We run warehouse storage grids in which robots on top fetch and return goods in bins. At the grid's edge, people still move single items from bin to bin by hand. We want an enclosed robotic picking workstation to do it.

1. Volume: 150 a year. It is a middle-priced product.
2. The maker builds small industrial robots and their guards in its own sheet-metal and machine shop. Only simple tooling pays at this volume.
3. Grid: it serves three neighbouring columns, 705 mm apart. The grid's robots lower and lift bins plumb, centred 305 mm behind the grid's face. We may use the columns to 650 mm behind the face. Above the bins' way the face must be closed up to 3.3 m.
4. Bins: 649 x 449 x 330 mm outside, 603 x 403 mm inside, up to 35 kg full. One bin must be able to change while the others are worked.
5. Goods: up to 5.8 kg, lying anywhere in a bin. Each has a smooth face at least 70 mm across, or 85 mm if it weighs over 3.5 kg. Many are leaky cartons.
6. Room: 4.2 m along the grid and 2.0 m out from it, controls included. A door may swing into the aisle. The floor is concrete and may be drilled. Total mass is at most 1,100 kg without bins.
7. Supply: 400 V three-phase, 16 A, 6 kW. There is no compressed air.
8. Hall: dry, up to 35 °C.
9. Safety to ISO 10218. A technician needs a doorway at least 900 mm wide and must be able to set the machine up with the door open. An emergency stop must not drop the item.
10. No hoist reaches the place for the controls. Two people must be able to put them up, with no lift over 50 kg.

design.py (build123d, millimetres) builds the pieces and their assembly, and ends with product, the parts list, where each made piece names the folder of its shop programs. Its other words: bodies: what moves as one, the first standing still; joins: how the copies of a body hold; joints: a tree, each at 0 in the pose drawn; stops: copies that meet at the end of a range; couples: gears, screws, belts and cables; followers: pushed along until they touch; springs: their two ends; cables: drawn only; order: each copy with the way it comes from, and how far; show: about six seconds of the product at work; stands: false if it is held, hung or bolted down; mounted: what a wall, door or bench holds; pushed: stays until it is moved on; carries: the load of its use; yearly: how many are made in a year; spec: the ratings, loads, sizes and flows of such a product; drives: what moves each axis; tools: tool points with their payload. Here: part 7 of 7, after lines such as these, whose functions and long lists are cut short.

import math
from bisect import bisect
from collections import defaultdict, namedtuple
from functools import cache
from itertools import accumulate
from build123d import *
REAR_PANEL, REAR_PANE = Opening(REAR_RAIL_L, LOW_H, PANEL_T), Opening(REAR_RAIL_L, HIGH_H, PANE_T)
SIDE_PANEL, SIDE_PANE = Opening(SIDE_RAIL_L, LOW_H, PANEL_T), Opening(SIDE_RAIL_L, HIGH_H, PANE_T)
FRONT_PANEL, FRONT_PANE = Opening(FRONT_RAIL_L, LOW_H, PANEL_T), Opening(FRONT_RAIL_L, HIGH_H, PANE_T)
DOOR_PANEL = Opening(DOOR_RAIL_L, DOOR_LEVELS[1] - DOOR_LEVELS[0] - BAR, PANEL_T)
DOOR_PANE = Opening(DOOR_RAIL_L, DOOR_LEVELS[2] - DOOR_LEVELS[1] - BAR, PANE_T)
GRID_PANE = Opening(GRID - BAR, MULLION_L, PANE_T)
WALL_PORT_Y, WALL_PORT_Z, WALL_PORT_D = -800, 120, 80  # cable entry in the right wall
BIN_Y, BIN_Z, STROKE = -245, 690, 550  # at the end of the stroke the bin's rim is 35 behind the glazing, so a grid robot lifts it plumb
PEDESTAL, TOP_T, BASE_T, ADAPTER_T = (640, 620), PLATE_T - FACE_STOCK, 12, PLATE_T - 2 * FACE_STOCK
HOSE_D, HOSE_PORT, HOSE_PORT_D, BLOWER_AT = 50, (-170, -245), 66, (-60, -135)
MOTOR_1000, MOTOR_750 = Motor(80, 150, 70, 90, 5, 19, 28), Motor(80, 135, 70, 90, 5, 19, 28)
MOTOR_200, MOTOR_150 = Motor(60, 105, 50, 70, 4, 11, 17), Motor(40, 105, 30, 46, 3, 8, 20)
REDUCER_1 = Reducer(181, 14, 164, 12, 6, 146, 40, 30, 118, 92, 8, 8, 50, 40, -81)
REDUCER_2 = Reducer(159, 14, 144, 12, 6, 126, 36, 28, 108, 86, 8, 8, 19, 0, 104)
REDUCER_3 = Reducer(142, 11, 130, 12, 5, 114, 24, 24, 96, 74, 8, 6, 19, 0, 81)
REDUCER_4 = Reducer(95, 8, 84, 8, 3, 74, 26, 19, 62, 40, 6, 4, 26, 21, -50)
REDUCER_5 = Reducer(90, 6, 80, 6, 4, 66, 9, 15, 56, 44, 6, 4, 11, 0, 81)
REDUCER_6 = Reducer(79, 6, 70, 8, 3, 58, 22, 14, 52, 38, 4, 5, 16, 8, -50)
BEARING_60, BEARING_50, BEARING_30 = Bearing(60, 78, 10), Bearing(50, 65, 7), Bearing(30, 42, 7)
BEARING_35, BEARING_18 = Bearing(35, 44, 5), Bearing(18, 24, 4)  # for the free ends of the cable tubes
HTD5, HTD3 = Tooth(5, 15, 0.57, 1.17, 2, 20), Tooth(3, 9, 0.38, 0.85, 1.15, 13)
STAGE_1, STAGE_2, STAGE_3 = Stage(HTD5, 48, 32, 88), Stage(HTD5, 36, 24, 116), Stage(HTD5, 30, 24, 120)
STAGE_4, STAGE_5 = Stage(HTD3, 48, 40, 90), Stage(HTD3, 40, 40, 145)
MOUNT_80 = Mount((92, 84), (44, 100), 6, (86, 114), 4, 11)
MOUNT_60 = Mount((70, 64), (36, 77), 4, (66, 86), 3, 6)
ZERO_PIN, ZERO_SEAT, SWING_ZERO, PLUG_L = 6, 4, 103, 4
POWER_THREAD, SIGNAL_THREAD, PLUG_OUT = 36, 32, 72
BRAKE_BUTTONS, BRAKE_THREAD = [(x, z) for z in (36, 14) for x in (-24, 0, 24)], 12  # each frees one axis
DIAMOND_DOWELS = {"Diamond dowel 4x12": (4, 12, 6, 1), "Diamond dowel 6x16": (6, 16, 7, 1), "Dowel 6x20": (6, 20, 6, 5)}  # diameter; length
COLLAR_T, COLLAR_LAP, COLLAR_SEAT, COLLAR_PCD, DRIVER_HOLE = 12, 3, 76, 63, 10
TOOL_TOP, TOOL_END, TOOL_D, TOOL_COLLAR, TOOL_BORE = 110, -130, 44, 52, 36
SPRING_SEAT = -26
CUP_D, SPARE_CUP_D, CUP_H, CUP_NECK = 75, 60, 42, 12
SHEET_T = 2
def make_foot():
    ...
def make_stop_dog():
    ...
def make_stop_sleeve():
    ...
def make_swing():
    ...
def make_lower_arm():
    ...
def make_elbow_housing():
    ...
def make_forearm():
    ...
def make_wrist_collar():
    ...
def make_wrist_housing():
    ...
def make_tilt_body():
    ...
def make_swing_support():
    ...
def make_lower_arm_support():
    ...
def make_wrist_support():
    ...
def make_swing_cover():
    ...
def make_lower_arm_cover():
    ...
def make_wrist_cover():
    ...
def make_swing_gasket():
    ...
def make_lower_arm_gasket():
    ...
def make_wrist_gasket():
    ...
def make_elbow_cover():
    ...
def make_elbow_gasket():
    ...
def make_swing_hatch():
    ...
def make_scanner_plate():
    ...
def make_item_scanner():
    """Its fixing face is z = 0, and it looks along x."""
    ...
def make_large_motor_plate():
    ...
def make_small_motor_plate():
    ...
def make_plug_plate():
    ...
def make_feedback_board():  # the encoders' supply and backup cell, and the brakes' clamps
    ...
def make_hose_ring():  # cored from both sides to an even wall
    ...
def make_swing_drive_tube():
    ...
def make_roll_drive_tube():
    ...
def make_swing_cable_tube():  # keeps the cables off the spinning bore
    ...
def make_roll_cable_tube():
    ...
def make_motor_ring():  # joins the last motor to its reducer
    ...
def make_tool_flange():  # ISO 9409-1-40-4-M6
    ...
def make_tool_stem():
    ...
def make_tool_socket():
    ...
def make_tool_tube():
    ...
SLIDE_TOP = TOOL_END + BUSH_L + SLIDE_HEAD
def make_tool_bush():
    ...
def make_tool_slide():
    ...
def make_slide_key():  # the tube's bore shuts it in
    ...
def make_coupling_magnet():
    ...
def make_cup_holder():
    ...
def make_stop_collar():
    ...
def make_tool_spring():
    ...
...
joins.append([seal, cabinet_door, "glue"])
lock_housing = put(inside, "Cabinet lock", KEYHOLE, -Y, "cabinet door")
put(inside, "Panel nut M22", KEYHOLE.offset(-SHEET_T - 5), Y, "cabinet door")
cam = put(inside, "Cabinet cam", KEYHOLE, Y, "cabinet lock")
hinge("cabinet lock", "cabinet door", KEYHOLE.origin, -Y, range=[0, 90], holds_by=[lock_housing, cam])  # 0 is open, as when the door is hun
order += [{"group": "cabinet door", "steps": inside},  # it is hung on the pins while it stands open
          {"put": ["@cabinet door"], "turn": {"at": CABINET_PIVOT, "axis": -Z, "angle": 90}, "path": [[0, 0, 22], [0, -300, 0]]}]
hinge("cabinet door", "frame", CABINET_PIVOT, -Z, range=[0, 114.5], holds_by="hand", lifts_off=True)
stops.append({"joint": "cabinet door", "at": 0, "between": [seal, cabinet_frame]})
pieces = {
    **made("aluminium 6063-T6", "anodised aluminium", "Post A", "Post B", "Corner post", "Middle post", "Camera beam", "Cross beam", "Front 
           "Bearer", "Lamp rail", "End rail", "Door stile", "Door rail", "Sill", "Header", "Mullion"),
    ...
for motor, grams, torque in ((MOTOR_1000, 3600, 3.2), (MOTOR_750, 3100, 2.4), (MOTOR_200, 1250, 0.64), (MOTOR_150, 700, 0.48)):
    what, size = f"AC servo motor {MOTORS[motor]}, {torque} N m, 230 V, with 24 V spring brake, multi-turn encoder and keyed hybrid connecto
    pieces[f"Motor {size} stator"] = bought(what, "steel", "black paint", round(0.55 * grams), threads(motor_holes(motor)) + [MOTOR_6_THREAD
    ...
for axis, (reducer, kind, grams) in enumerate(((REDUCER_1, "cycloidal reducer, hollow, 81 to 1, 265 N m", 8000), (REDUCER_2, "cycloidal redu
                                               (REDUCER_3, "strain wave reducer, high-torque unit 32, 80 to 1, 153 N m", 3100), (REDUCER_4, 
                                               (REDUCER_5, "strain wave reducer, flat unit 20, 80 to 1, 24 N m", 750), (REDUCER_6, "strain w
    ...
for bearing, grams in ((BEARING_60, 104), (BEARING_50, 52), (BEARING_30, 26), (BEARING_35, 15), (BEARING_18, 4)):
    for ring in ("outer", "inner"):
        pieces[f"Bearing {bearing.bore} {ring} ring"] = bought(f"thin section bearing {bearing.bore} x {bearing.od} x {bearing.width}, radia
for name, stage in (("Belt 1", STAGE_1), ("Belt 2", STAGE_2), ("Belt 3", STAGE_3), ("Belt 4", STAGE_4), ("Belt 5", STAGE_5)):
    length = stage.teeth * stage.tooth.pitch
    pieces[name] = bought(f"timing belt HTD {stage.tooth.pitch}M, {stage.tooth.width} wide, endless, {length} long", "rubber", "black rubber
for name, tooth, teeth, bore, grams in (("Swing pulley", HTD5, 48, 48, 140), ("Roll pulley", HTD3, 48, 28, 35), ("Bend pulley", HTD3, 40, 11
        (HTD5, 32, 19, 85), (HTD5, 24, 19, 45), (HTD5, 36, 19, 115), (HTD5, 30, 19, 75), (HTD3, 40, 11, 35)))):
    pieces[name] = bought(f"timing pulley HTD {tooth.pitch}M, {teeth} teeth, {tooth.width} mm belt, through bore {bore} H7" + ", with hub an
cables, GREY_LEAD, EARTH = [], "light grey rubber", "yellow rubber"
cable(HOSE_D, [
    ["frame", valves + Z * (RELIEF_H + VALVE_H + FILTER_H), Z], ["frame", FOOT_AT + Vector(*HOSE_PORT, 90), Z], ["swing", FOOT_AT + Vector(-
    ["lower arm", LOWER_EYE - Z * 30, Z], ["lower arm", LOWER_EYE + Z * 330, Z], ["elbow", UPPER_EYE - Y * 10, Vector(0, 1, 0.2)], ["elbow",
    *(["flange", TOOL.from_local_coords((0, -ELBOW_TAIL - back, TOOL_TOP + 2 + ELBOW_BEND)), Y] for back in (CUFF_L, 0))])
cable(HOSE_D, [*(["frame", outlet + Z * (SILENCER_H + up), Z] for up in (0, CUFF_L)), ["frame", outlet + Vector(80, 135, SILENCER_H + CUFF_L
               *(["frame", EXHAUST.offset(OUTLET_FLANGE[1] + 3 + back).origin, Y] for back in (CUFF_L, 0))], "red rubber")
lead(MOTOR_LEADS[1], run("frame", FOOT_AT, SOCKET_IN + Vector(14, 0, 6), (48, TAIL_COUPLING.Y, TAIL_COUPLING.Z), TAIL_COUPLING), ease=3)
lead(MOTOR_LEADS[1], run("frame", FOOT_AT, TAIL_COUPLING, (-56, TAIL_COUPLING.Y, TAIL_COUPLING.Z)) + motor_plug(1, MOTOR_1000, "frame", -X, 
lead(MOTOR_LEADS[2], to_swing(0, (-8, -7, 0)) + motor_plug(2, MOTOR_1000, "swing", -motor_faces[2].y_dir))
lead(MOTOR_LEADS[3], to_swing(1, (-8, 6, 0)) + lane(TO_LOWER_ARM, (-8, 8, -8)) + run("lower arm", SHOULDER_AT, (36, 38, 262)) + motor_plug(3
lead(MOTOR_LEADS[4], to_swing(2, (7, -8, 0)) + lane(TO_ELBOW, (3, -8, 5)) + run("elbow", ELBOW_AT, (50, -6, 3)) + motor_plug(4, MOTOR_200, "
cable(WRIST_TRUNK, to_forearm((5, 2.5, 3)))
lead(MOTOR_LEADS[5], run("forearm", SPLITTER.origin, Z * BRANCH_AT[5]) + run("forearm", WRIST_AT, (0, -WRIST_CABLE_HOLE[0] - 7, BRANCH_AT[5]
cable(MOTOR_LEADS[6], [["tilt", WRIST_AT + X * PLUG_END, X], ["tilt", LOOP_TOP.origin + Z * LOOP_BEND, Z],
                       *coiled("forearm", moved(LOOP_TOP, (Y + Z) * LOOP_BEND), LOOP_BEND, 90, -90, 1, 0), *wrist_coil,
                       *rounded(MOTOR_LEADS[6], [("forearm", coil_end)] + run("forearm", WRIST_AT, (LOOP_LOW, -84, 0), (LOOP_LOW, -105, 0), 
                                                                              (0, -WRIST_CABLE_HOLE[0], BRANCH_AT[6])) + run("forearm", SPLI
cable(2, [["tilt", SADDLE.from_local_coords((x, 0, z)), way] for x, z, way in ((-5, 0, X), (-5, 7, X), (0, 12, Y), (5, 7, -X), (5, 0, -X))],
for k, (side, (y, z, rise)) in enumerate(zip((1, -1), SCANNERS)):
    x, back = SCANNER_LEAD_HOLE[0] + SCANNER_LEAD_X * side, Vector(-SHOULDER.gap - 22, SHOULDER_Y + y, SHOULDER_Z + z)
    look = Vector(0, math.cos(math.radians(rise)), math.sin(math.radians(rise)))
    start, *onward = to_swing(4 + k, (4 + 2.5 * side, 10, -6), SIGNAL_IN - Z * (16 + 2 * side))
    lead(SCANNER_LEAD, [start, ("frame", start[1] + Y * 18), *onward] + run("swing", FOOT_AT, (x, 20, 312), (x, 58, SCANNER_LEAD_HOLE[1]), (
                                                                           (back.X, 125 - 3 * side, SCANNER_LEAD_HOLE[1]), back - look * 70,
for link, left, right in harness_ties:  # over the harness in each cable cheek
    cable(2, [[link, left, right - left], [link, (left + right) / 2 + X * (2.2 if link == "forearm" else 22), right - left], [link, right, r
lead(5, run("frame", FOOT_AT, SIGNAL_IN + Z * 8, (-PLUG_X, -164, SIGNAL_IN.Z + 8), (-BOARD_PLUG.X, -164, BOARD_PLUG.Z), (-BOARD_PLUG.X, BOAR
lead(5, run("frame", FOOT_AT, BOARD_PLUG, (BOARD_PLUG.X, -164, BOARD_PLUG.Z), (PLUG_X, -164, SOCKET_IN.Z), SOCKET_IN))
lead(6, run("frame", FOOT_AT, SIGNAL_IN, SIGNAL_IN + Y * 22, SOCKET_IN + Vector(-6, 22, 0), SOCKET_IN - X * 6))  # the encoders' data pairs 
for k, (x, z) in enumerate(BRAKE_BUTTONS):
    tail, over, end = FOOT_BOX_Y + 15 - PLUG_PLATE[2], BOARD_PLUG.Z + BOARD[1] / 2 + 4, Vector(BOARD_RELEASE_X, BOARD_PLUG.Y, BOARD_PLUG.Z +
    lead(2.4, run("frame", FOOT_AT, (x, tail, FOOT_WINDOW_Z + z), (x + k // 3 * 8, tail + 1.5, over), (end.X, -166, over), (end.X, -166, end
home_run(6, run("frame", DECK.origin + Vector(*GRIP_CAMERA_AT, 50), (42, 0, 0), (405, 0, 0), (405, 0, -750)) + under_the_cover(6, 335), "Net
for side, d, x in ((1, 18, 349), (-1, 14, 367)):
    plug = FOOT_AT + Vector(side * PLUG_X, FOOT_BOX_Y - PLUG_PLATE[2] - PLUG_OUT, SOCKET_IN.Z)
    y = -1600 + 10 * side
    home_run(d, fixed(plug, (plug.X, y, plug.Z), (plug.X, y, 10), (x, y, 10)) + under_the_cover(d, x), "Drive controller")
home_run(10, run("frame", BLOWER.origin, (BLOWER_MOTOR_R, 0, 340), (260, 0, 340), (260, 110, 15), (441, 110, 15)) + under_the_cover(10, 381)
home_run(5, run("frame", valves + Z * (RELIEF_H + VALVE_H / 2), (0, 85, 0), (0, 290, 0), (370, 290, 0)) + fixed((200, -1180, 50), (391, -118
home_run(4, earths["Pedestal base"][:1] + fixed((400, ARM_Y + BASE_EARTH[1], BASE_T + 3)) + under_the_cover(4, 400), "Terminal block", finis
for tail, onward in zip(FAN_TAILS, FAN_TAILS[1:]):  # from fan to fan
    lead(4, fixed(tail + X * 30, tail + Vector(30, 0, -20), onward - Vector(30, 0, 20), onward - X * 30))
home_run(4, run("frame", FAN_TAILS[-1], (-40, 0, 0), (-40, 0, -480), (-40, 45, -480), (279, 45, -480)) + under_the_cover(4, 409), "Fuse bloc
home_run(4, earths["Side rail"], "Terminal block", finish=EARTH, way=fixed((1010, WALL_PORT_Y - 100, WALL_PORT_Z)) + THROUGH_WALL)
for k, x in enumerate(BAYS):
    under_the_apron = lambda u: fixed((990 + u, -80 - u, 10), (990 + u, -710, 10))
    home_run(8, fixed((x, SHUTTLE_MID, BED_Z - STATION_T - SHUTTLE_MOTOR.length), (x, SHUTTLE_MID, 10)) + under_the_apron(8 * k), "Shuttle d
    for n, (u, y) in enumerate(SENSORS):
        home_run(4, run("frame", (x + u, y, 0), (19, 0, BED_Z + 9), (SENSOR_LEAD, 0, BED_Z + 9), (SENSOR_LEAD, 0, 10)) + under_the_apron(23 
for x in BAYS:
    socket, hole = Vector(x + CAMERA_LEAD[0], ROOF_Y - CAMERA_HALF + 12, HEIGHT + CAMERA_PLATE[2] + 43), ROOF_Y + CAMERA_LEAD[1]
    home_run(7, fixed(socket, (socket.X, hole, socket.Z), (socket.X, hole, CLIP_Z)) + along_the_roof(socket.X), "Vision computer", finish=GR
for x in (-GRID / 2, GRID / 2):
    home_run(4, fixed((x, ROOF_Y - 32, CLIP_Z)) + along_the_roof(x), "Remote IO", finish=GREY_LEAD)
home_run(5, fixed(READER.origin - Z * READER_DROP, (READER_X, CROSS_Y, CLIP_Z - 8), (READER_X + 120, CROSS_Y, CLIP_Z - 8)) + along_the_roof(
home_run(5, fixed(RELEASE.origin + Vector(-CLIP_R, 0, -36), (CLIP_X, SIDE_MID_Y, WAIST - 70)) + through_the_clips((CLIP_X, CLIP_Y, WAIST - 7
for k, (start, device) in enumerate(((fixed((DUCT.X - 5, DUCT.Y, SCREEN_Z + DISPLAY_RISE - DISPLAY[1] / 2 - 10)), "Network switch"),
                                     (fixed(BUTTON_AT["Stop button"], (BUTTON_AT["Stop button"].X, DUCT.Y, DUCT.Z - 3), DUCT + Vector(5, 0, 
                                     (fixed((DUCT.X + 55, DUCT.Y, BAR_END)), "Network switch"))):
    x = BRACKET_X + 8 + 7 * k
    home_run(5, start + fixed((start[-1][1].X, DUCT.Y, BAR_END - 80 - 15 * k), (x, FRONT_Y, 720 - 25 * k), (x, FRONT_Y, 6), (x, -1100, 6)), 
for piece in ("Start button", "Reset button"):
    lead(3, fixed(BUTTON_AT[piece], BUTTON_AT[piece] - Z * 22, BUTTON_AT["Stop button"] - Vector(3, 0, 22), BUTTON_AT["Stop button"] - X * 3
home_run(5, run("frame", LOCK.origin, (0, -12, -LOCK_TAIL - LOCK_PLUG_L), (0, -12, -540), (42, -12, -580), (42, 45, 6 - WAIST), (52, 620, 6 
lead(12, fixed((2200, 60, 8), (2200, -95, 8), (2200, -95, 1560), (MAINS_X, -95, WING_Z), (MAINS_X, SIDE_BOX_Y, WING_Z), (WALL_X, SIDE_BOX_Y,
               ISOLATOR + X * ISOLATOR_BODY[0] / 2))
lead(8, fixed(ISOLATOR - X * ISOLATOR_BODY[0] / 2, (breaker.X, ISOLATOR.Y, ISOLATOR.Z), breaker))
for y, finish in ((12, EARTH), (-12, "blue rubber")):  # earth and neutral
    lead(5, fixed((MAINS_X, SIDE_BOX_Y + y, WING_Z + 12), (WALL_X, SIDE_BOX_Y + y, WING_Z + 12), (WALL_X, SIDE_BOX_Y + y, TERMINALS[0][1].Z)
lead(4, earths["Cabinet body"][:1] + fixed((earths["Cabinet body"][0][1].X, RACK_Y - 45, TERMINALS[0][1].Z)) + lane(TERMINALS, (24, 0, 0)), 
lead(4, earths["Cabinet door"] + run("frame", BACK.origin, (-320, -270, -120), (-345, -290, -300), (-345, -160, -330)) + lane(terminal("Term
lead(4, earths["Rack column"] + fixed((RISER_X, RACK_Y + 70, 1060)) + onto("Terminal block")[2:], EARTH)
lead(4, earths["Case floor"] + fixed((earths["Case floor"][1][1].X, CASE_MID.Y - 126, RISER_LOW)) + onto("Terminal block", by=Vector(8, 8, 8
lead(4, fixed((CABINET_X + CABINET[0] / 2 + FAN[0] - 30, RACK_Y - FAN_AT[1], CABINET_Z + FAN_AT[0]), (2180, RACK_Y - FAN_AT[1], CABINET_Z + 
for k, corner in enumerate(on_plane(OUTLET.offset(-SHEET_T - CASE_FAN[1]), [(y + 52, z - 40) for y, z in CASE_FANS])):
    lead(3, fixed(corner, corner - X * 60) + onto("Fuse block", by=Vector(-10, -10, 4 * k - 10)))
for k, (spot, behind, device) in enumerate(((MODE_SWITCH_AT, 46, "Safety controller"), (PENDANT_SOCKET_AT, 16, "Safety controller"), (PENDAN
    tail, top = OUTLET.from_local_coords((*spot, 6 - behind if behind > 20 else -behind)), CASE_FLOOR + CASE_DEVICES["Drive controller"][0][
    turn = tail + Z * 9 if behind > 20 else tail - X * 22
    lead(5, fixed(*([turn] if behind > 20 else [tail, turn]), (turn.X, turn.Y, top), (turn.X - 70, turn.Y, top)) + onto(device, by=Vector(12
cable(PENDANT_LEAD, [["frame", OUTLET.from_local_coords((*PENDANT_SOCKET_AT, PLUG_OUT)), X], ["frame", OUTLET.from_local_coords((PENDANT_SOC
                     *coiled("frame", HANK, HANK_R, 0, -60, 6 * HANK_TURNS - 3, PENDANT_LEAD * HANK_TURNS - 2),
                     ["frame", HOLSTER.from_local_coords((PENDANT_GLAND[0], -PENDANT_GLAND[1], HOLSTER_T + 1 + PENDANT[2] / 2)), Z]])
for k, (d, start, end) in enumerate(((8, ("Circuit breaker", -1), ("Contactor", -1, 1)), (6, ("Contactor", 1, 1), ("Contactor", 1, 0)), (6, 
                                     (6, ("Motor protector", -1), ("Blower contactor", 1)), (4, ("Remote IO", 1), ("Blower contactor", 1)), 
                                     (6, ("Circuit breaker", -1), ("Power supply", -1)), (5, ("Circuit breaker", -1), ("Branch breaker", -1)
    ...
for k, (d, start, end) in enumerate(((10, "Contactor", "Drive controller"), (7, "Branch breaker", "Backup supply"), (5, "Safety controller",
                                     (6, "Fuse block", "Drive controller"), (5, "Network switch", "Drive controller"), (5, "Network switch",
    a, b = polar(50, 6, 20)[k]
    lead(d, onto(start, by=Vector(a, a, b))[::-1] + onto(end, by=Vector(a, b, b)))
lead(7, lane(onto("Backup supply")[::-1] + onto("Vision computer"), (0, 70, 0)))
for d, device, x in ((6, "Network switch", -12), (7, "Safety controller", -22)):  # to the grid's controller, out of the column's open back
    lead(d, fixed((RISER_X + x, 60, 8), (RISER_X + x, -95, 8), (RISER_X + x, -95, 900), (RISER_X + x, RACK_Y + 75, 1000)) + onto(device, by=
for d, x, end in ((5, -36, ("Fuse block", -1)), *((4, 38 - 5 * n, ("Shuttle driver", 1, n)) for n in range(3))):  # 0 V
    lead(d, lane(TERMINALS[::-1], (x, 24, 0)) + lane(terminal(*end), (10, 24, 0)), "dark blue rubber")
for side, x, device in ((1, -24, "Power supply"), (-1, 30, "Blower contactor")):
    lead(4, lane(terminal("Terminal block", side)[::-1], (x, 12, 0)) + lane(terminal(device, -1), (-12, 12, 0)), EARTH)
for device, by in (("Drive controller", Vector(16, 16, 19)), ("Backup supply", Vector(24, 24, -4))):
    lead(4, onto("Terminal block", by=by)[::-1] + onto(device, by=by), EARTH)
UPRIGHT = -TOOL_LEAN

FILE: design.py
show = [{"move": {"swing": 33, "shoulder": 21, "elbow": 7, "bend": -28, "twist": UPRIGHT, "shuttle 3": STROKE / 2}, "seconds": 0.9},
        {"move": {"shoulder": 39.5, "elbow": 11.5, "bend": -51, "shuttle 3": STROKE}, "seconds": 0.7},
        {"move": {"shoulder": 21, "elbow": 7, "bend": -28}, "seconds": 0.7},
        {"move": {"swing": 4, "shoulder": 4, "elbow": 28, "bend": -32, "shuttle 3": STROKE / 2}, "seconds": 1.4},
        {"move": {"shoulder": 24, "elbow": 33, "bend": -57, "shuttle 3": 0}, "seconds": 0.7},
        {"move": {"shoulder": 4, "elbow": 28, "bend": -32}, "seconds": 0.6},
        {"move": {"swing": 12, "shoulder": -12, "elbow": 24, "roll": -30, "bend": 20, "twist": 40}, "seconds": 0.7},
        {"move": {"swing": 0, "shoulder": 0, "elbow": 0, "roll": 0, "bend": 0, "twist": 0}, "seconds": 0.7}]

if __name__ == "__main__":
    assembly = Compound(children=[
        *[at * make_station_bed() for at in places["Station bed"]],  # Station bed
        *[at * make_trestle() for at in places["Trestle"]],  # Trestle
        *[at * make_guide_rail() for at in places["Guide rail"]],  # Guide rail
        *[at * make_rail_strip() for at in places["Rail strip"]],  # Rail strip
        *[at * make_guide_carriage() for at in places["Guide carriage"]],  # Guide carriage
        *[at * make_end_stop() for at in places["End stop"]],  # End stop
        *[at * make_end_sensor() for at in places["End sensor"]],  # End sensor
        *[at * make_bin_sensor() for at in places["Bin sensor"]],  # Bin sensor
        *[at * make_snap_bush() for at in places["Snap bush"]],  # Snap bush
        *[at * make_gear_motor() for at in places["Gear motor"]],  # Gear motor
        *[at * make_gear_motor_shaft() for at in places["Gear motor shaft"]],  # Gear motor shaft
        *[at * make_pinion() for at in places["Pinion"]],  # Pinion
        *[at * make_pinion_hood() for at in places["Pinion hood"]],  # Pinion hood
        *[at * make_bin_tray() for at in places["Bin tray"]],  # Bin tray
        *[at * make_gear_rack() for at in places["Gear rack"]],  # Gear rack
        *[at * make_apron() for at in places["Apron"]],  # Apron
        *[at * make_edge_guard() for at in places["Edge guard"]],  # Edge guard
        *[at * make_pedestal_base() for at in places["Pedestal base"]],  # Pedestal base
        *[at * make_pedestal_leg() for at in places["Pedestal leg"]],  # Pedestal leg
        *[at * make_pedestal_top() for at in places["Pedestal top"]],  # Pedestal top
        *[at * make_belt_hatch() for at in places["Belt hatch"]],  # Belt hatch
        *[at * make_rubber_grommet(HOSE_PORT_D, TOP_T) for at in places["Hose grommet"]],  # Hose grommet
        *[at * make_earth_lug(6) for at in places["Earth lug M6"]],  # Earth lug M6
        *[at * make_floor_cover() for at in places["Floor cover"]],  # Floor cover
        *[at * make_rubber_mount() for at in places["Rubber mount"]],  # Rubber mount
        *[at * make_blower() for at in places["Blower"]],  # Blower
        *[at * make_union_seat() for at in places["Union seat"]],  # Union seat
        *[at * make_union_tail() for at in places["Union tail"]],  # Union tail
        *[at * make_union_nut() for at in places["Union nut"]],  # Union nut
        *[at * make_relief_valve() for at in places["Relief valve"]],  # Relief valve
        *[at * make_vacuum_valve() for at in places["Vacuum valve"]],  # Vacuum valve
        *[at * make_vacuum_filter() for at in places["Vacuum filter"]],  # Vacuum filter
        *[at * make_silencer() for at in places["Silencer"]],  # Silencer
        *[at * make_exhaust_outlet() for at in places["Exhaust outlet"]],  # Exhaust outlet
        *[at * make_pedestal_front() for at in places["Pedestal front"]],  # Pedestal front
        *[at * make_pedestal_back() for at in places["Pedestal back"]],  # Pedestal back
        *[at * make_pedestal_side() for at in places["Pedestal side"]],  # Pedestal side
        *[at * make_adapter_plate() for at in places["Adapter plate"]],  # Adapter plate
        *[at * make_accessory_frame() for at in places["Accessory frame"]],  # Accessory frame
        *[at * make_grip_camera() for at in places["Grip camera"]],  # Grip camera
        *[at * make_cup_rack() for at in places["Cup rack"]],  # Cup rack
        *[at * make_rack_strut() for at in places["Rack strut"]],  # Rack strut
        *[at * make_cup_fork() for at in places["Cup fork"]],  # Cup fork
        *[at * make_cup_holder() for at in places["Cup holder"]],  # Cup holder
        *[at * make_suction_cup(SPARE_CUP_D) for at in places["Spare cup"]],  # Spare cup
        *[at * make_foot() for at in places["Foot"]],  # Foot
        *[at * make_reducer_housing(REDUCER_1) for at in places["Reducer 1 housing"]],  # Reducer 1 housing
        *[at * make_reducer_output(REDUCER_1) for at in places["Reducer 1 output"]],  # Reducer 1 output
        *[at * make_reducer_input(REDUCER_1) for at in places["Reducer 1 input"]],  # Reducer 1 input
        *[at * make_swing_drive_tube() for at in places["Swing drive tube"]],  # Swing drive tube
        *[at * make_bearing_ring(BEARING_50, True) for at in places["Bearing 50 outer ring"]],  # Bearing 50 outer ring
        *[at * make_bearing_ring(BEARING_50, False) for at in places["Bearing 50 inner ring"]],  # Bearing 50 inner ring
        *[at * make_pulley(HTD5, 48, 48) for at in places["Swing pulley"]],  # Swing pulley
        *[at * make_bearing_ring(BEARING_35, True) for at in places["Bearing 35 outer ring"]],  # Bearing 35 outer ring
        *[at * make_bearing_ring(BEARING_35, False) for at in places["Bearing 35 inner ring"]],  # Bearing 35 inner ring
        *[at * make_bearing_ring(BEARING_18, True) for at in places["Bearing 18 outer ring"]],  # Bearing 18 outer ring
        *[at * make_bearing_ring(BEARING_18, False) for at in places["Bearing 18 inner ring"]],  # Bearing 18 inner ring
        *[at * make_motor_stator(MOTOR_1000) for at in places["Motor 1 kW stator"]],  # Motor 1 kW stator
        *[at * make_motor_rotor(MOTOR_1000) for at in places["Motor 1 kW rotor"]],  # Motor 1 kW rotor
        *[at * make_motor_brake(MOTOR_1000) for at in places["Motor 1 kW brake"]],  # Motor 1 kW brake
        *[at * make_motor_encoder(MOTOR_1000) for at in places["Motor 1 kW encoder"]],  # Motor 1 kW encoder
        *[at * make_motor_plug(MOTOR_1000) for at in places["Motor 1 kW plug"]],  # Motor 1 kW plug
        *[at * make_large_motor_plate() for at in places["Large motor plate"]],  # Large motor plate
        *[at * make_pulley(HTD5, 32, 19, MOUNT_80, True) for at in places["Pulley 32 teeth 19 bore"]],  # Pulley 32 teeth 19 bore
        *[at * make_belt(STAGE_1) for at in places["Belt 1"]],  # Belt 1
        *[at * make_plug_plate() for at in places["Plug plate"]],  # Plug plate
        *[at * make_arm_socket(POWER_THREAD) for at in places["Arm socket"]],  # Arm socket
        *[at * make_arm_socket(SIGNAL_THREAD) for at in places["Signal socket"]],  # Signal socket
        *[at * make_brake_button() for at in places["Brake button"]],  # Brake button
        *[at * make_board_spacer() for at in places["Board spacer"]],  # Board spacer

        *[at * make_feedback_board() for at in places["Feedback board"]],  # Feedback board
        *[at * make_lead_coupling(9) for at in places["Lead coupling 9"]],  # Lead coupling 9
        *[at * make_lead_coupling(7) for at in places["Lead coupling 7"]],  # Lead coupling 7
        *[at * make_lead_coupling(4) for at in places["Lead coupling 4"]],  # Lead coupling 4
        *[at * make_stop_dog() for at in places["Stop dog"]],  # Stop dog
        *[at * make_stop_sleeve() for at in places["Stop sleeve"]],  # Stop sleeve
        *[at * make_swing() for at in places["Swing"]],  # Swing
        *[at * make_swing_cable_tube() for at in places["Swing cable tube"]],  # Swing cable tube
        *[at * make_tie_mount() for at in places["Tie mount"]],  # Tie mount
        *[at * make_lead_bush() for at in places["Lead bush"]],  # Lead bush
        *[at * make_blanking_plug(ZERO_PIN) for at in places["Blanking plug 6"]],  # Blanking plug 6
        *[at * make_blanking_plug(DRIVER_HOLE) for at in places["Blanking plug 10"]],  # Blanking plug 10
        *[at * make_swing_hatch() for at in places["Swing hatch"]],  # Swing hatch
        *[at * make_scanner_plate() for at in places["Scanner plate"]],  # Scanner plate
        *[at * make_item_scanner() for at in places["Item scanner"]],  # Item scanner
        *[at * make_lower_arm() for at in places["Lower arm"]],  # Lower arm
        *[at * make_reducer_housing(REDUCER_2) for at in places["Reducer 2 housing"]],  # Reducer 2 housing
        *[at * make_reducer_output(REDUCER_2) for at in places["Reducer 2 output"]],  # Reducer 2 output
        *[at * make_reducer_input(REDUCER_2) for at in places["Reducer 2 input"]],  # Reducer 2 input
        *[at * make_bearing_ring(BEARING_60, True) for at in places["Bearing 60 outer ring"]],  # Bearing 60 outer ring
        *[at * make_bearing_ring(BEARING_60, False) for at in places["Bearing 60 inner ring"]],  # Bearing 60 inner ring
        *[at * make_pulley(HTD5, 36, 19, MOUNT_80) for at in places["Pulley 36 teeth 19 bore"]],  # Pulley 36 teeth 19 bore
        *[at * make_pulley(HTD5, 24, 19, MOUNT_80, True) for at in places["Pulley 24 teeth 19 bore"]],  # Pulley 24 teeth 19 bore
        *[at * make_belt(STAGE_2) for at in places["Belt 2"]],  # Belt 2
        *[at * make_swing_support() for at in places["Swing support"]],  # Swing support
        *[at * make_swing_gasket() for at in places["Swing gasket"]],  # Swing gasket
        *[at * make_swing_cover() for at in places["Swing cover"]],  # Swing cover
        *[at * make_cover_sleeve(4) for at in places["Cover sleeve M4"]],  # Cover sleeve M4
        *[at * make_elbow_housing() for at in places["Elbow housing"]],  # Elbow housing
        *[at * make_reducer_housing(REDUCER_3) for at in places["Reducer 3 housing"]],  # Reducer 3 housing
        *[at * make_reducer_output(REDUCER_3) for at in places["Reducer 3 output"]],  # Reducer 3 output
        *[at * make_reducer_input(REDUCER_3) for at in places["Reducer 3 input"]],  # Reducer 3 input
        *[at * make_pulley(HTD5, 30, 19, MOUNT_80) for at in places["Pulley 30 teeth 19 bore"]],  # Pulley 30 teeth 19 bore
        *[at * make_motor_stator(MOTOR_750) for at in places["Motor 750 W stator"]],  # Motor 750 W stator
        *[at * make_motor_rotor(MOTOR_750) for at in places["Motor 750 W rotor"]],  # Motor 750 W rotor
        *[at * make_motor_brake(MOTOR_750) for at in places["Motor 750 W brake"]],  # Motor 750 W brake
        *[at * make_motor_encoder(MOTOR_750) for at in places["Motor 750 W encoder"]],  # Motor 750 W encoder
        *[at * make_motor_plug(MOTOR_750) for at in places["Motor 750 W plug"]],  # Motor 750 W plug
        *[at * make_belt(STAGE_3) for at in places["Belt 3"]],  # Belt 3
        *[at * make_lower_arm_support() for at in places["Lower arm support"]],  # Lower arm support
        *[at * make_lower_arm_gasket() for at in places["Lower arm gasket"]],  # Lower arm gasket
        *[at * make_lower_arm_cover() for at in places["Lower arm cover"]],  # Lower arm cover
        *[at * make_reducer_housing(REDUCER_4) for at in places["Reducer 4 housing"]],  # Reducer 4 housing
        *[at * make_reducer_output(REDUCER_4) for at in places["Reducer 4 output"]],  # Reducer 4 output
        *[at * make_reducer_input(REDUCER_4) for at in places["Reducer 4 input"]],  # Reducer 4 input
        *[at * make_roll_drive_tube() for at in places["Roll drive tube"]],  # Roll drive tube
        *[at * make_bearing_ring(BEARING_30, True) for at in places["Bearing 30 outer ring"]],  # Bearing 30 outer ring
        *[at * make_bearing_ring(BEARING_30, False) for at in places["Bearing 30 inner ring"]],  # Bearing 30 inner ring
        *[at * make_pulley(HTD3, 48, 28) for at in places["Roll pulley"]],  # Roll pulley
        *[at * make_motor_stator(MOTOR_200) for at in places["Motor 200 W stator"]],  # Motor 200 W stator
        *[at * make_motor_rotor(MOTOR_200) for at in places["Motor 200 W rotor"]],  # Motor 200 W rotor
        *[at * make_motor_brake(MOTOR_200) for at in places["Motor 200 W brake"]],  # Motor 200 W brake
        *[at * make_motor_encoder(MOTOR_200) for at in places["Motor 200 W encoder"]],  # Motor 200 W encoder
        *[at * make_motor_plug(MOTOR_200) for at in places["Motor 200 W plug"]],  # Motor 200 W plug
        *[at * make_small_motor_plate() for at in places["Small motor plate"]],  # Small motor plate
        *[at * make_pulley(HTD3, 40, 11, MOUNT_60, True) for at in places["Pulley 40 teeth 11 bore"]],  # Pulley 40 teeth 11 bore
        *[at * make_belt(STAGE_4) for at in places["Belt 4"]],  # Belt 4
        *[at * make_forearm() for at in places["Forearm"]],  # Forearm
        *[at * make_roll_cable_tube() for at in places["Roll cable tube"]],  # Roll cable tube
        *[at * make_elbow_gasket() for at in places["Elbow gasket"]],  # Elbow gasket
        *[at * make_elbow_cover() for at in places["Elbow cover"]],  # Elbow cover
        *[at * make_wrist_housing() for at in places["Wrist housing"]],  # Wrist housing
        *[at * make_wrist_collar() for at in places["Wrist collar"]],  # Wrist collar
        *[at * make_tilt_body() for at in places["Tilt body"]],  # Tilt body
        *[at * make_reducer_housing(REDUCER_5) for at in places["Reducer 5 housing"]],  # Reducer 5 housing
        *[at * make_reducer_output(REDUCER_5) for at in places["Reducer 5 output"]],  # Reducer 5 output
        *[at * make_reducer_input(REDUCER_5) for at in places["Reducer 5 input"]],  # Reducer 5 input
        *[at * make_pulley(HTD3, 40, 11, MOUNT_60) for at in places["Bend pulley"]],  # Bend pulley
        *[at * make_belt(STAGE_5) for at in places["Belt 5"]],  # Belt 5
        *[at * make_wrist_support() for at in places["Wrist support"]],  # Wrist support
        *[at * make_wrist_gasket() for at in places["Wrist gasket"]],  # Wrist gasket
        *[at * make_wrist_cover() for at in places["Wrist cover"]],  # Wrist cover
        *[at * make_cover_sleeve(3) for at in places["Cover sleeve M3"]],  # Cover sleeve M3
        *[at * make_motor_stator(MOTOR_150) for at in places["Motor 150 W stator"]],  # Motor 150 W stator
        *[at * make_motor_rotor(MOTOR_150) for at in places["Motor 150 W rotor"]],  # Motor 150 W rotor
        *[at * make_motor_brake(MOTOR_150) for at in places["Motor 150 W brake"]],  # Motor 150 W brake
        *[at * make_motor_encoder(MOTOR_150) for at in places["Motor 150 W encoder"]],  # Motor 150 W encoder
        *[at * make_wrist_plug() for at in places["Wrist plug"]],  # Wrist plug
        *[at * make_standoff() for at in places["Loop post"]],  # Loop post
        *[at * make_tie_saddle() for at in places["Tie saddle"]],  # Tie saddle
        *[at * make_lead_splitter() for at in places["Lead splitter"]],  # Lead splitter
        *[at * make_round_plug(20, LOCK_PLUG_L) for at in places["Lock plug"]],  # Lock plug
        *[at * make_corner_bracket() for at in places["Corner bracket"]],  # Corner bracket
        *[at * make_blanking_cap() for at in places["Blanking cap"]],  # Blanking cap
        *[at * make_motor_ring() for at in places["Motor ring"]],  # Motor ring
        *[at * make_reducer_housing(REDUCER_6) for at in places["Reducer 6 housing"]],  # Reducer 6 housing
        *[at * make_reducer_output(REDUCER_6) for at in places["Reducer 6 output"]],  # Reducer 6 output
        *[at * make_reducer_input(REDUCER_6) for at in places["Reducer 6 input"]],  # Reducer 6 input
        *[at * make_tool_flange() for at in places["Tool flange"]],  # Tool flange
        *[at * make_hose_ring() for at in places["Hose ring"]],  # Hose ring
        *[at * make_tool_tube() for at in places["Tool tube"]],  # Tool tube
        *[at * make_tool_stem() for at in places["Tool stem"]],  # Tool stem
        *[at * make_tool_socket() for at in places["Tool socket"]],  # Tool socket
        *[at * make_tool_spring() for at in places["Tool spring"]],  # Tool spring

        *[at * make_tool_slide() for at in places["Tool slide"]],  # Tool slide
        *[at * make_tool_bush() for at in places["Tool bush"]],  # Tool bush
        *[at * make_slide_key() for at in places["Slide key"]],  # Slide key
        *[at * make_stop_collar() for at in places["Stop collar"]],  # Stop collar
        *[at * make_coupling_magnet() for at in places["Coupling magnet"]],  # Coupling magnet
        *[at * make_suction_cup(CUP_D) for at in places["Suction cup"]],  # Suction cup
        *[at * make_hose_elbow() for at in places["Hose elbow"]],  # Hose elbow
        *[at * make_bin() for at in places["Bin"]],  # Bin
        *[at * make_carton() for at in places["Carton"]],  # Carton
        *[at * make_can() for at in places["Can"]],  # Can
        *[at * make_post_a() for at in places["Post A"]],  # Post A
        *[at * make_rear_rail() for at in places["Rear rail"]],  # Rear rail
        *[at * make_rear_panel() for at in places["Rear panel"]],  # Rear panel
        *[at * make_slot_gasket(REAR_PANEL) for at in places["Rear panel gasket"]],  # Rear panel gasket
        *[at * make_rear_pane() for at in places["Rear pane"]],  # Rear pane
        *[at * make_slot_gasket(REAR_PANE) for at in places["Rear pane gasket"]],  # Rear pane gasket
        *[at * make_post_b() for at in places["Post B"]],  # Post B
        *[at * make_post_cap() for at in places["Post cap"]],  # Post cap
        *[at * make_floor_angle() for at in places["Floor angle"]],  # Floor angle
        *[at * make_corner_post() for at in places["Corner post"]],  # Corner post
        *[at * make_side_rail() for at in places["Side rail"]],  # Side rail
        *[at * make_side_panel() for at in places["Side panel"]],  # Side panel
        *[at * make_slot_gasket(SIDE_PANEL) for at in places["Side panel gasket"]],  # Side panel gasket
        *[at * make_side_pane() for at in places["Side pane"]],  # Side pane
        *[at * make_slot_gasket(SIDE_PANE) for at in places["Side pane gasket"]],  # Side pane gasket
        *[at * make_front_rail() for at in places["Front rail"]],  # Front rail
        *[at * make_front_panel() for at in places["Front panel"]],  # Front panel
        *[at * make_slot_gasket(FRONT_PANEL) for at in places["Front panel gasket"]],  # Front panel gasket
        *[at * make_front_pane() for at in places["Front pane"]],  # Front pane
        *[at * make_slot_gasket(FRONT_PANE) for at in places["Front pane gasket"]],  # Front pane gasket
        *[at * make_middle_post() for at in places["Middle post"]],  # Middle post
        *[at * make_front_beam() for at in places["Front beam"]],  # Front beam
        *[at * make_cross_beam() for at in places["Cross beam"]],  # Cross beam
        *[at * make_reader_bracket() for at in places["Reader bracket"]],  # Reader bracket
        *[at * make_barcode_reader() for at in places["Barcode reader"]],  # Barcode reader
        *[at * make_bearer() for at in places["Bearer"]],  # Bearer
        *[at * make_camera_beam() for at in places["Camera beam"]],  # Camera beam
        *[at * make_end_rail() for at in places["End rail"]],  # End rail
        *[at * make_lamp_rail() for at in places["Lamp rail"]],  # Lamp rail
        *[at * make_bin_lamp() for at in places["Bin lamp"]],  # Bin lamp
        *[at * make_entry_panel() for at in places["Entry panel"]],  # Entry panel
        *[at * make_rubber_grommet() for at in places["Rubber grommet"]],  # Rubber grommet
        *[at * make_tie_plate() for at in places["Tie plate"]],  # Tie plate
        *[at * make_release_station() for at in places["Release station"]],  # Release station
        *[at * make_earth_lug(8) for at in places["Earth lug M8"]],  # Earth lug M8
        *[at * make_cable_clip() for at in places["Cable clip"]],  # Cable clip
        *[at * make_camera_plate() for at in places["Camera plate"]],  # Camera plate
        *[at * make_camera_cradle() for at in places["Camera cradle"]],  # Camera cradle
        *[at * make_camera() for at in places["Camera"]],  # Camera
        *[at * make_sill() for at in places["Sill"]],  # Sill
        *[at * make_mullion() for at in places["Mullion"]],  # Mullion
        *[at * make_grid_pane() for at in places["Grid pane"]],  # Grid pane
        *[at * make_slot_gasket(GRID_PANE) for at in places["Grid pane gasket"]],  # Grid pane gasket
        *[at * make_header() for at in places["Header"]],  # Header
        *[at * make_door_stile() for at in places["Door stile"]],  # Door stile
        *[at * make_door_rail() for at in places["Door rail"]],  # Door rail
        *[at * make_door_panel() for at in places["Door panel"]],  # Door panel
        *[at * make_slot_gasket(DOOR_PANEL) for at in places["Door panel gasket"]],  # Door panel gasket
        *[at * make_door_pane() for at in places["Door pane"]],  # Door pane
        *[at * make_slot_gasket(DOOR_PANE) for at in places["Door pane gasket"]],  # Door pane gasket
        *[at * make_door_handle() for at in places["Door handle"]],  # Door handle
        *[at * make_hinge_leaf(False) for at in places["Hinge post leaf"]],  # Hinge post leaf
        *[at * make_hinge_leaf(True) for at in places["Hinge door leaf"]],  # Hinge door leaf
        *[at * make_door_lock() for at in places["Door lock"]],  # Door lock
        *[at * make_screen_housing() for at in places["Screen housing"]],  # Screen housing
        *[at * make_stop_legend() for at in places["Stop legend"]],  # Stop legend
        *[at * make_push_button() for at in places["Start button"]],  # Start button
        *[at * make_push_button() for at in places["Reset button"]],  # Reset button
        *[at * make_stop_button() for at in places["Stop button"]],  # Stop button
        *[at * make_display_bezel() for at in places["Display bezel"]],  # Display bezel
        *[at * make_display_glass() for at in places["Display glass"]],  # Display glass
        *[at * make_display_bar() for at in places["Display bar"]],  # Display bar
        *[at * make_touch_panel() for at in places["Touch panel"]],  # Touch panel
        *[at * make_screen_back() for at in places["Screen back"]],  # Screen back
        *[at * make_screen_bracket() for at in places["Screen bracket"]],  # Screen bracket
        *[at * make_clamping_lever() for at in places["Clamping lever"]],  # Clamping lever
        *[at * make_rack_column() for at in places["Rack column"]],  # Rack column
        *[at * make_rack_wing() for at in places["Rack wing"]],  # Rack wing
        *[at * make_rubber_grommet(MAINS_HOLE, SHEET_T) for at in places["Mains grommet"]],  # Mains grommet
        *[at * make_case_left() for at in places["Case left"]],  # Case left
        *[at * make_case_right() for at in places["Case right"]],  # Case right
        *[at * make_case_fan() for at in places["Case fan"]],  # Case fan
        *[at * make_mode_switch() for at in places["Mode switch"]],  # Mode switch
        *[at * make_arm_socket(22) for at in places["Pendant socket"]],  # Pendant socket
        *[at * make_teach_pendant() for at in places["Teach pendant"]],  # Teach pendant
        *[at * make_pendant_holder() for at in places["Pendant holder"]],  # Pendant holder
        *[at * make_case_floor() for at in places["Case floor"]],  # Case floor
        *[at * make_case_device(CASE_DEVICES["Drive controller"][0]) for at in places["Drive controller"]],  # Drive controller
        *[at * make_case_device(CASE_DEVICES["Vision computer"][0]) for at in places["Vision computer"]],  # Vision computer
        *[at * make_case_device(CASE_DEVICES["Backup supply"][0]) for at in places["Backup supply"]],  # Backup supply
        *[at * make_case_lid() for at in places["Case lid"]],  # Case lid
        *[at * make_rubber_grommet(WALL_PORT_D, SHEET_T) for at in places["Case grommet"]],  # Case grommet
        *[at * make_case_front() for at in places["Case front"]],  # Case front
        *[at * make_cabinet_body() for at in places["Cabinet body"]],  # Cabinet body
        *[at * make_cabinet_end() for at in places["Cabinet end"]],  # Cabinet end
        *[at * make_cabinet_frame() for at in places["Cabinet frame"]],  # Cabinet frame
        *[at * make_outlet_filter() for at in places["Outlet filter"]],  # Outlet filter
        *[at * make_din_rail() for at in places["DIN rail"]],  # DIN rail
        *[at * make_isolator() for at in places["Isolator"]],  # Isolator
        *[at * make_din_device(DIN_DEVICES["End clamp"]) for at in places["End clamp"]],  # End clamp

        *[at * make_din_device(DIN_DEVICES["Safety controller"]) for at in places["Safety controller"]],  # Safety controller
        *[at * make_din_device(DIN_DEVICES["Fuse block"]) for at in places["Fuse block"]],  # Fuse block
        *[at * make_din_device(DIN_DEVICES["Power supply"]) for at in places["Power supply"]],  # Power supply
        *[at * make_din_device(DIN_DEVICES["Contactor"]) for at in places["Contactor"]],  # Contactor
        *[at * make_din_device(DIN_DEVICES["Blower contactor"]) for at in places["Blower contactor"]],  # Blower contactor
        *[at * make_din_device(DIN_DEVICES["Branch breaker"]) for at in places["Branch breaker"]],  # Branch breaker
        *[at * make_din_device(DIN_DEVICES["Motor protector"]) for at in places["Motor protector"]],  # Motor protector
        *[at * make_din_device(DIN_DEVICES["Circuit breaker"]) for at in places["Circuit breaker"]],  # Circuit breaker
        *[at * make_din_device(DIN_DEVICES["Network switch"]) for at in places["Network switch"]],  # Network switch
        *[at * make_din_device(DIN_DEVICES["Remote IO"]) for at in places["Remote IO"]],  # Remote IO
        *[at * make_din_device(DIN_DEVICES["Terminal block"]) for at in places["Terminal block"]],  # Terminal block
        *[at * make_din_device(DIN_DEVICES["Shuttle driver"]) for at in places["Shuttle driver"]],  # Shuttle driver
        *[at * make_side_box() for at in places["Side box"]],  # Side box
        *[at * make_filter_fan() for at in places["Filter fan"]],  # Filter fan
        *[at * make_cable_entry() for at in places["Cable entry"]],  # Cable entry
        *[at * make_outlet_grille() for at in places["Outlet grille"]],  # Outlet grille
        *[at * make_rubber_grommet(WALL_PORT_D, 2 * SHEET_T) for at in places["Cabinet grommet"]],  # Cabinet grommet
        *[at * make_cabinet_door() for at in places["Cabinet door"]],  # Cabinet door
        *[at * make_cabinet_seal() for at in places["Cabinet seal"]],  # Cabinet seal
        *[at * make_cabinet_lock() for at in places["Cabinet lock"]],  # Cabinet lock
        *[at * make_cabinet_cam() for at in places["Cabinet cam"]],  # Cabinet cam
        *[at * make_isolator_handle() for at in places["Isolator handle"]],  # Isolator handle
        *[at * make_bullet_hinge(False) for at in places["Cabinet hinge pin"]],  # Cabinet hinge pin
        *[at * make_bullet_hinge(True) for at in places["Cabinet hinge socket"]],  # Cabinet hinge socket
        *[at * make_screw("Button", 4, 6) for at in places["Button screw M4x6"]],  # Button screw M4x6
        *[at * make_screw("Button", 4, 8) for at in places["Button screw M4x8"]],  # Button screw M4x8
        *[at * make_screw("Button", 4, 10) for at in places["Button screw M4x10"]],  # Button screw M4x10
        *[at * make_screw("Button", 4, 12) for at in places["Button screw M4x12"]],  # Button screw M4x12
        *[at * make_screw("Button", 4, 45) for at in places["Button screw M4x45"]],  # Button screw M4x45
        *[at * make_screw("Button", 5, 8) for at in places["Button screw M5x8"]],  # Button screw M5x8
        *[at * make_screw("Button", 5, 10) for at in places["Button screw M5x10"]],  # Button screw M5x10
        *[at * make_screw("Button", 5, 12) for at in places["Button screw M5x12"]],  # Button screw M5x12
        *[at * make_screw("Button", 6, 10) for at in places["Button screw M6x10"]],  # Button screw M6x10
        *[at * make_screw("Button", 6, 12) for at in places["Button screw M6x12"]],  # Button screw M6x12
        *[at * make_screw("Button", 6, 14) for at in places["Button screw M6x14"]],  # Button screw M6x14
        *[at * make_screw("Button", 8, 14) for at in places["Button screw M8x14"]],  # Button screw M8x14
        *[at * make_screw("Button", 8, 16) for at in places["Button screw M8x16"]],  # Button screw M8x16
        *[at * make_screw("Button", 8, 20) for at in places["Button screw M8x20"]],  # Button screw M8x20
        *[at * make_screw("Button", 8, 25) for at in places["Button screw M8x25"]],  # Button screw M8x25
        *[at * make_screw("Cap", 3, 6) for at in places["Cap screw M3x6"]],  # Cap screw M3x6
        *[at * make_screw("Cap", 3, 8) for at in places["Cap screw M3x8"]],  # Cap screw M3x8
        *[at * make_screw("Cap", 3, 10) for at in places["Cap screw M3x10"]],  # Cap screw M3x10
        *[at * make_screw("Cap", 3, 12) for at in places["Cap screw M3x12"]],  # Cap screw M3x12
        *[at * make_screw("Cap", 3, 16) for at in places["Cap screw M3x16"]],  # Cap screw M3x16
        *[at * make_screw("Cap", 3, 20) for at in places["Cap screw M3x20"]],  # Cap screw M3x20
        *[at * make_screw("Cap", 4, 6) for at in places["Cap screw M4x6"]],  # Cap screw M4x6
        *[at * make_screw("Cap", 4, 10) for at in places["Cap screw M4x10"]],  # Cap screw M4x10
        *[at * make_screw("Cap", 4, 12) for at in places["Cap screw M4x12"]],  # Cap screw M4x12
        *[at * make_screw("Cap", 4, 14) for at in places["Cap screw M4x14"]],  # Cap screw M4x14
        *[at * make_screw("Cap", 4, 16) for at in places["Cap screw M4x16"]],  # Cap screw M4x16
        *[at * make_screw("Cap", 4, 20) for at in places["Cap screw M4x20"]],  # Cap screw M4x20
        *[at * make_screw("Cap", 4, 30) for at in places["Cap screw M4x30"]],  # Cap screw M4x30
        *[at * make_screw("Cap", 5, 12) for at in places["Cap screw M5x12"]],  # Cap screw M5x12
        *[at * make_screw("Cap", 5, 20) for at in places["Cap screw M5x20"]],  # Cap screw M5x20
        *[at * make_screw("Cap", 5, 25) for at in places["Cap screw M5x25"]],  # Cap screw M5x25
        *[at * make_screw("Cap", 6, 14) for at in places["Cap screw M6x14"]],  # Cap screw M6x14
        *[at * make_screw("Cap", 6, 16) for at in places["Cap screw M6x16"]],  # Cap screw M6x16
        *[at * make_screw("Cap", 6, 20) for at in places["Cap screw M6x20"]],  # Cap screw M6x20
        *[at * make_screw("Cap", 6, 25) for at in places["Cap screw M6x25"]],  # Cap screw M6x25
        *[at * make_screw("Cap", 8, 20) for at in places["Cap screw M8x20"]],  # Cap screw M8x20
        *[at * make_screw("Cap", 8, 25) for at in places["Cap screw M8x25"]],  # Cap screw M8x25
        *[at * make_screw("Cap", 10, 20) for at in places["Cap screw M10x20"]],  # Cap screw M10x20
        *[at * make_screw("Cap", 12, 35) for at in places["Cap screw M12x35"]],  # Cap screw M12x35
        *[at * make_screw("Cap", 16, 40) for at in places["Cap screw M16x40"]],  # Cap screw M16x40
        *[at * make_screw("Countersunk", 4, 12) for at in places["Countersunk screw M4x12"]],  # Countersunk screw M4x12
        *[at * make_screw("Countersunk", 6, 20) for at in places["Countersunk screw M6x20"]],  # Countersunk screw M6x20
        *[at * make_end_washer(4) for at in places["End washer M4"]],  # End washer M4
        *[at * make_end_washer(6) for at in places["End washer M6"]],  # End washer M6
        *[at * make_clinch_nut(4) for at in places["Clinch nut M4"]],  # Clinch nut M4
        *[at * make_clinch_nut(5) for at in places["Clinch nut M5"]],  # Clinch nut M5
        *[at * make_clinch_nut(6) for at in places["Clinch nut M6"]],  # Clinch nut M6
        *[at * make_dowel(4, 12) for at in places["Dowel 4x12"]],  # Dowel 4x12
        *[at * make_dowel(5, 28) for at in places["Dowel 5x28"]],  # Dowel 5x28
        *[at * make_dowel(6, 16) for at in places["Dowel 6x16"]],  # Dowel 6x16
        *[at * make_diamond_dowel(*DIAMOND_DOWELS["Dowel 6x20"]) for at in places["Dowel 6x20"]],  # Dowel 6x20
        *[at * make_diamond_dowel(*DIAMOND_DOWELS["Diamond dowel 4x12"]) for at in places["Diamond dowel 4x12"]],  # Diamond dowel 4x12
        *[at * make_diamond_dowel(*DIAMOND_DOWELS["Diamond dowel 6x16"]) for at in places["Diamond dowel 6x16"]],  # Diamond dowel 6x16
        *[at * make_dowel(10, 24) for at in places["Dowel 10x24"]],  # Dowel 10x24
        *[at * make_earth_stud() for at in places["Earth stud"]],  # Earth stud
        *[at * make_hammer_nut() for at in places["Hammer nut"]],  # Hammer nut
        *[at * make_slot_connector() for at in places["Slot connector"]],  # Slot connector
        *[at * make_nut(4) for at in places["Nut M4"]],  # Nut M4
        *[at * make_nut(6) for at in places["Nut M6"]],  # Nut M6
        *[at * make_nut(8) for at in places["Nut M8"]],  # Nut M8
        *[at * make_panel_nut(BRAKE_THREAD) for at in places["Panel nut M12"]],  # Panel nut M12
        *[at * make_panel_nut(22) for at in places["Panel nut M22"]],  # Panel nut M22
        *[at * make_panel_nut(SIGNAL_THREAD) for at in places["Panel nut M32"]],  # Panel nut M32
        *[at * make_panel_nut(POWER_THREAD) for at in places["Panel nut M36"]],  # Panel nut M36
        *[at * make_shoulder_screw() for at in places["Shoulder screw"]],  # Shoulder screw
        *[at * make_washer() for at in places["Washer"]],  # Washer
    ])

product = {
    "name": "Enclosed piece-picking cell with a six-axis arm",
    "yearly": 150,
    "pieces": pieces,
    "bodies": bodies,
    "joins": joins,
    "joints": joints,
    "stops": stops,
    "couples": couples,
    "followers": [{"joint": "stop dog", "between": [dog, stop_screw], "pushed": True}],
    "drives": drives,
    "tools": [{"on": "Suction cup-1", "at": CUP_AT, "payload_kg": 5.8}],  # with the tool, 7 kg at the flange
    "springs": [{"copy": "Tool spring-1", "from": ["plunger", TOOL.origin + TOOL_UP * SLIDE_TOP], "to": ["flange", TOOL.origin + TOOL_UP * SPRING_SEAT]}],
    "cables": cables,
    "order": order,
    "show": show,
    "carries": [{"on": [tray], "newtons": 350} for tray in trays],
    "stands": False,
    "mounted": mounted,  # anchored to the floor through their holes, on site; the anchors are left out
    "spec": {"grams": 900000,
             "volts": 400, "watts": 6000, "mates": [["Touch panel-1", "VESA 100"], ["Tool flange-1", "PCD 40"]],
             "flows": [{"of": "air", "bar": 0.45, "bore": 20, "in": CUP_AT + TOOL_UP * 5, "out": TOOL.from_local_coords((0, 5 - ELBOW_TAIL, TOOL_TOP + 2 + ELBOW_BEND))}]},  # suction, through the tool
}
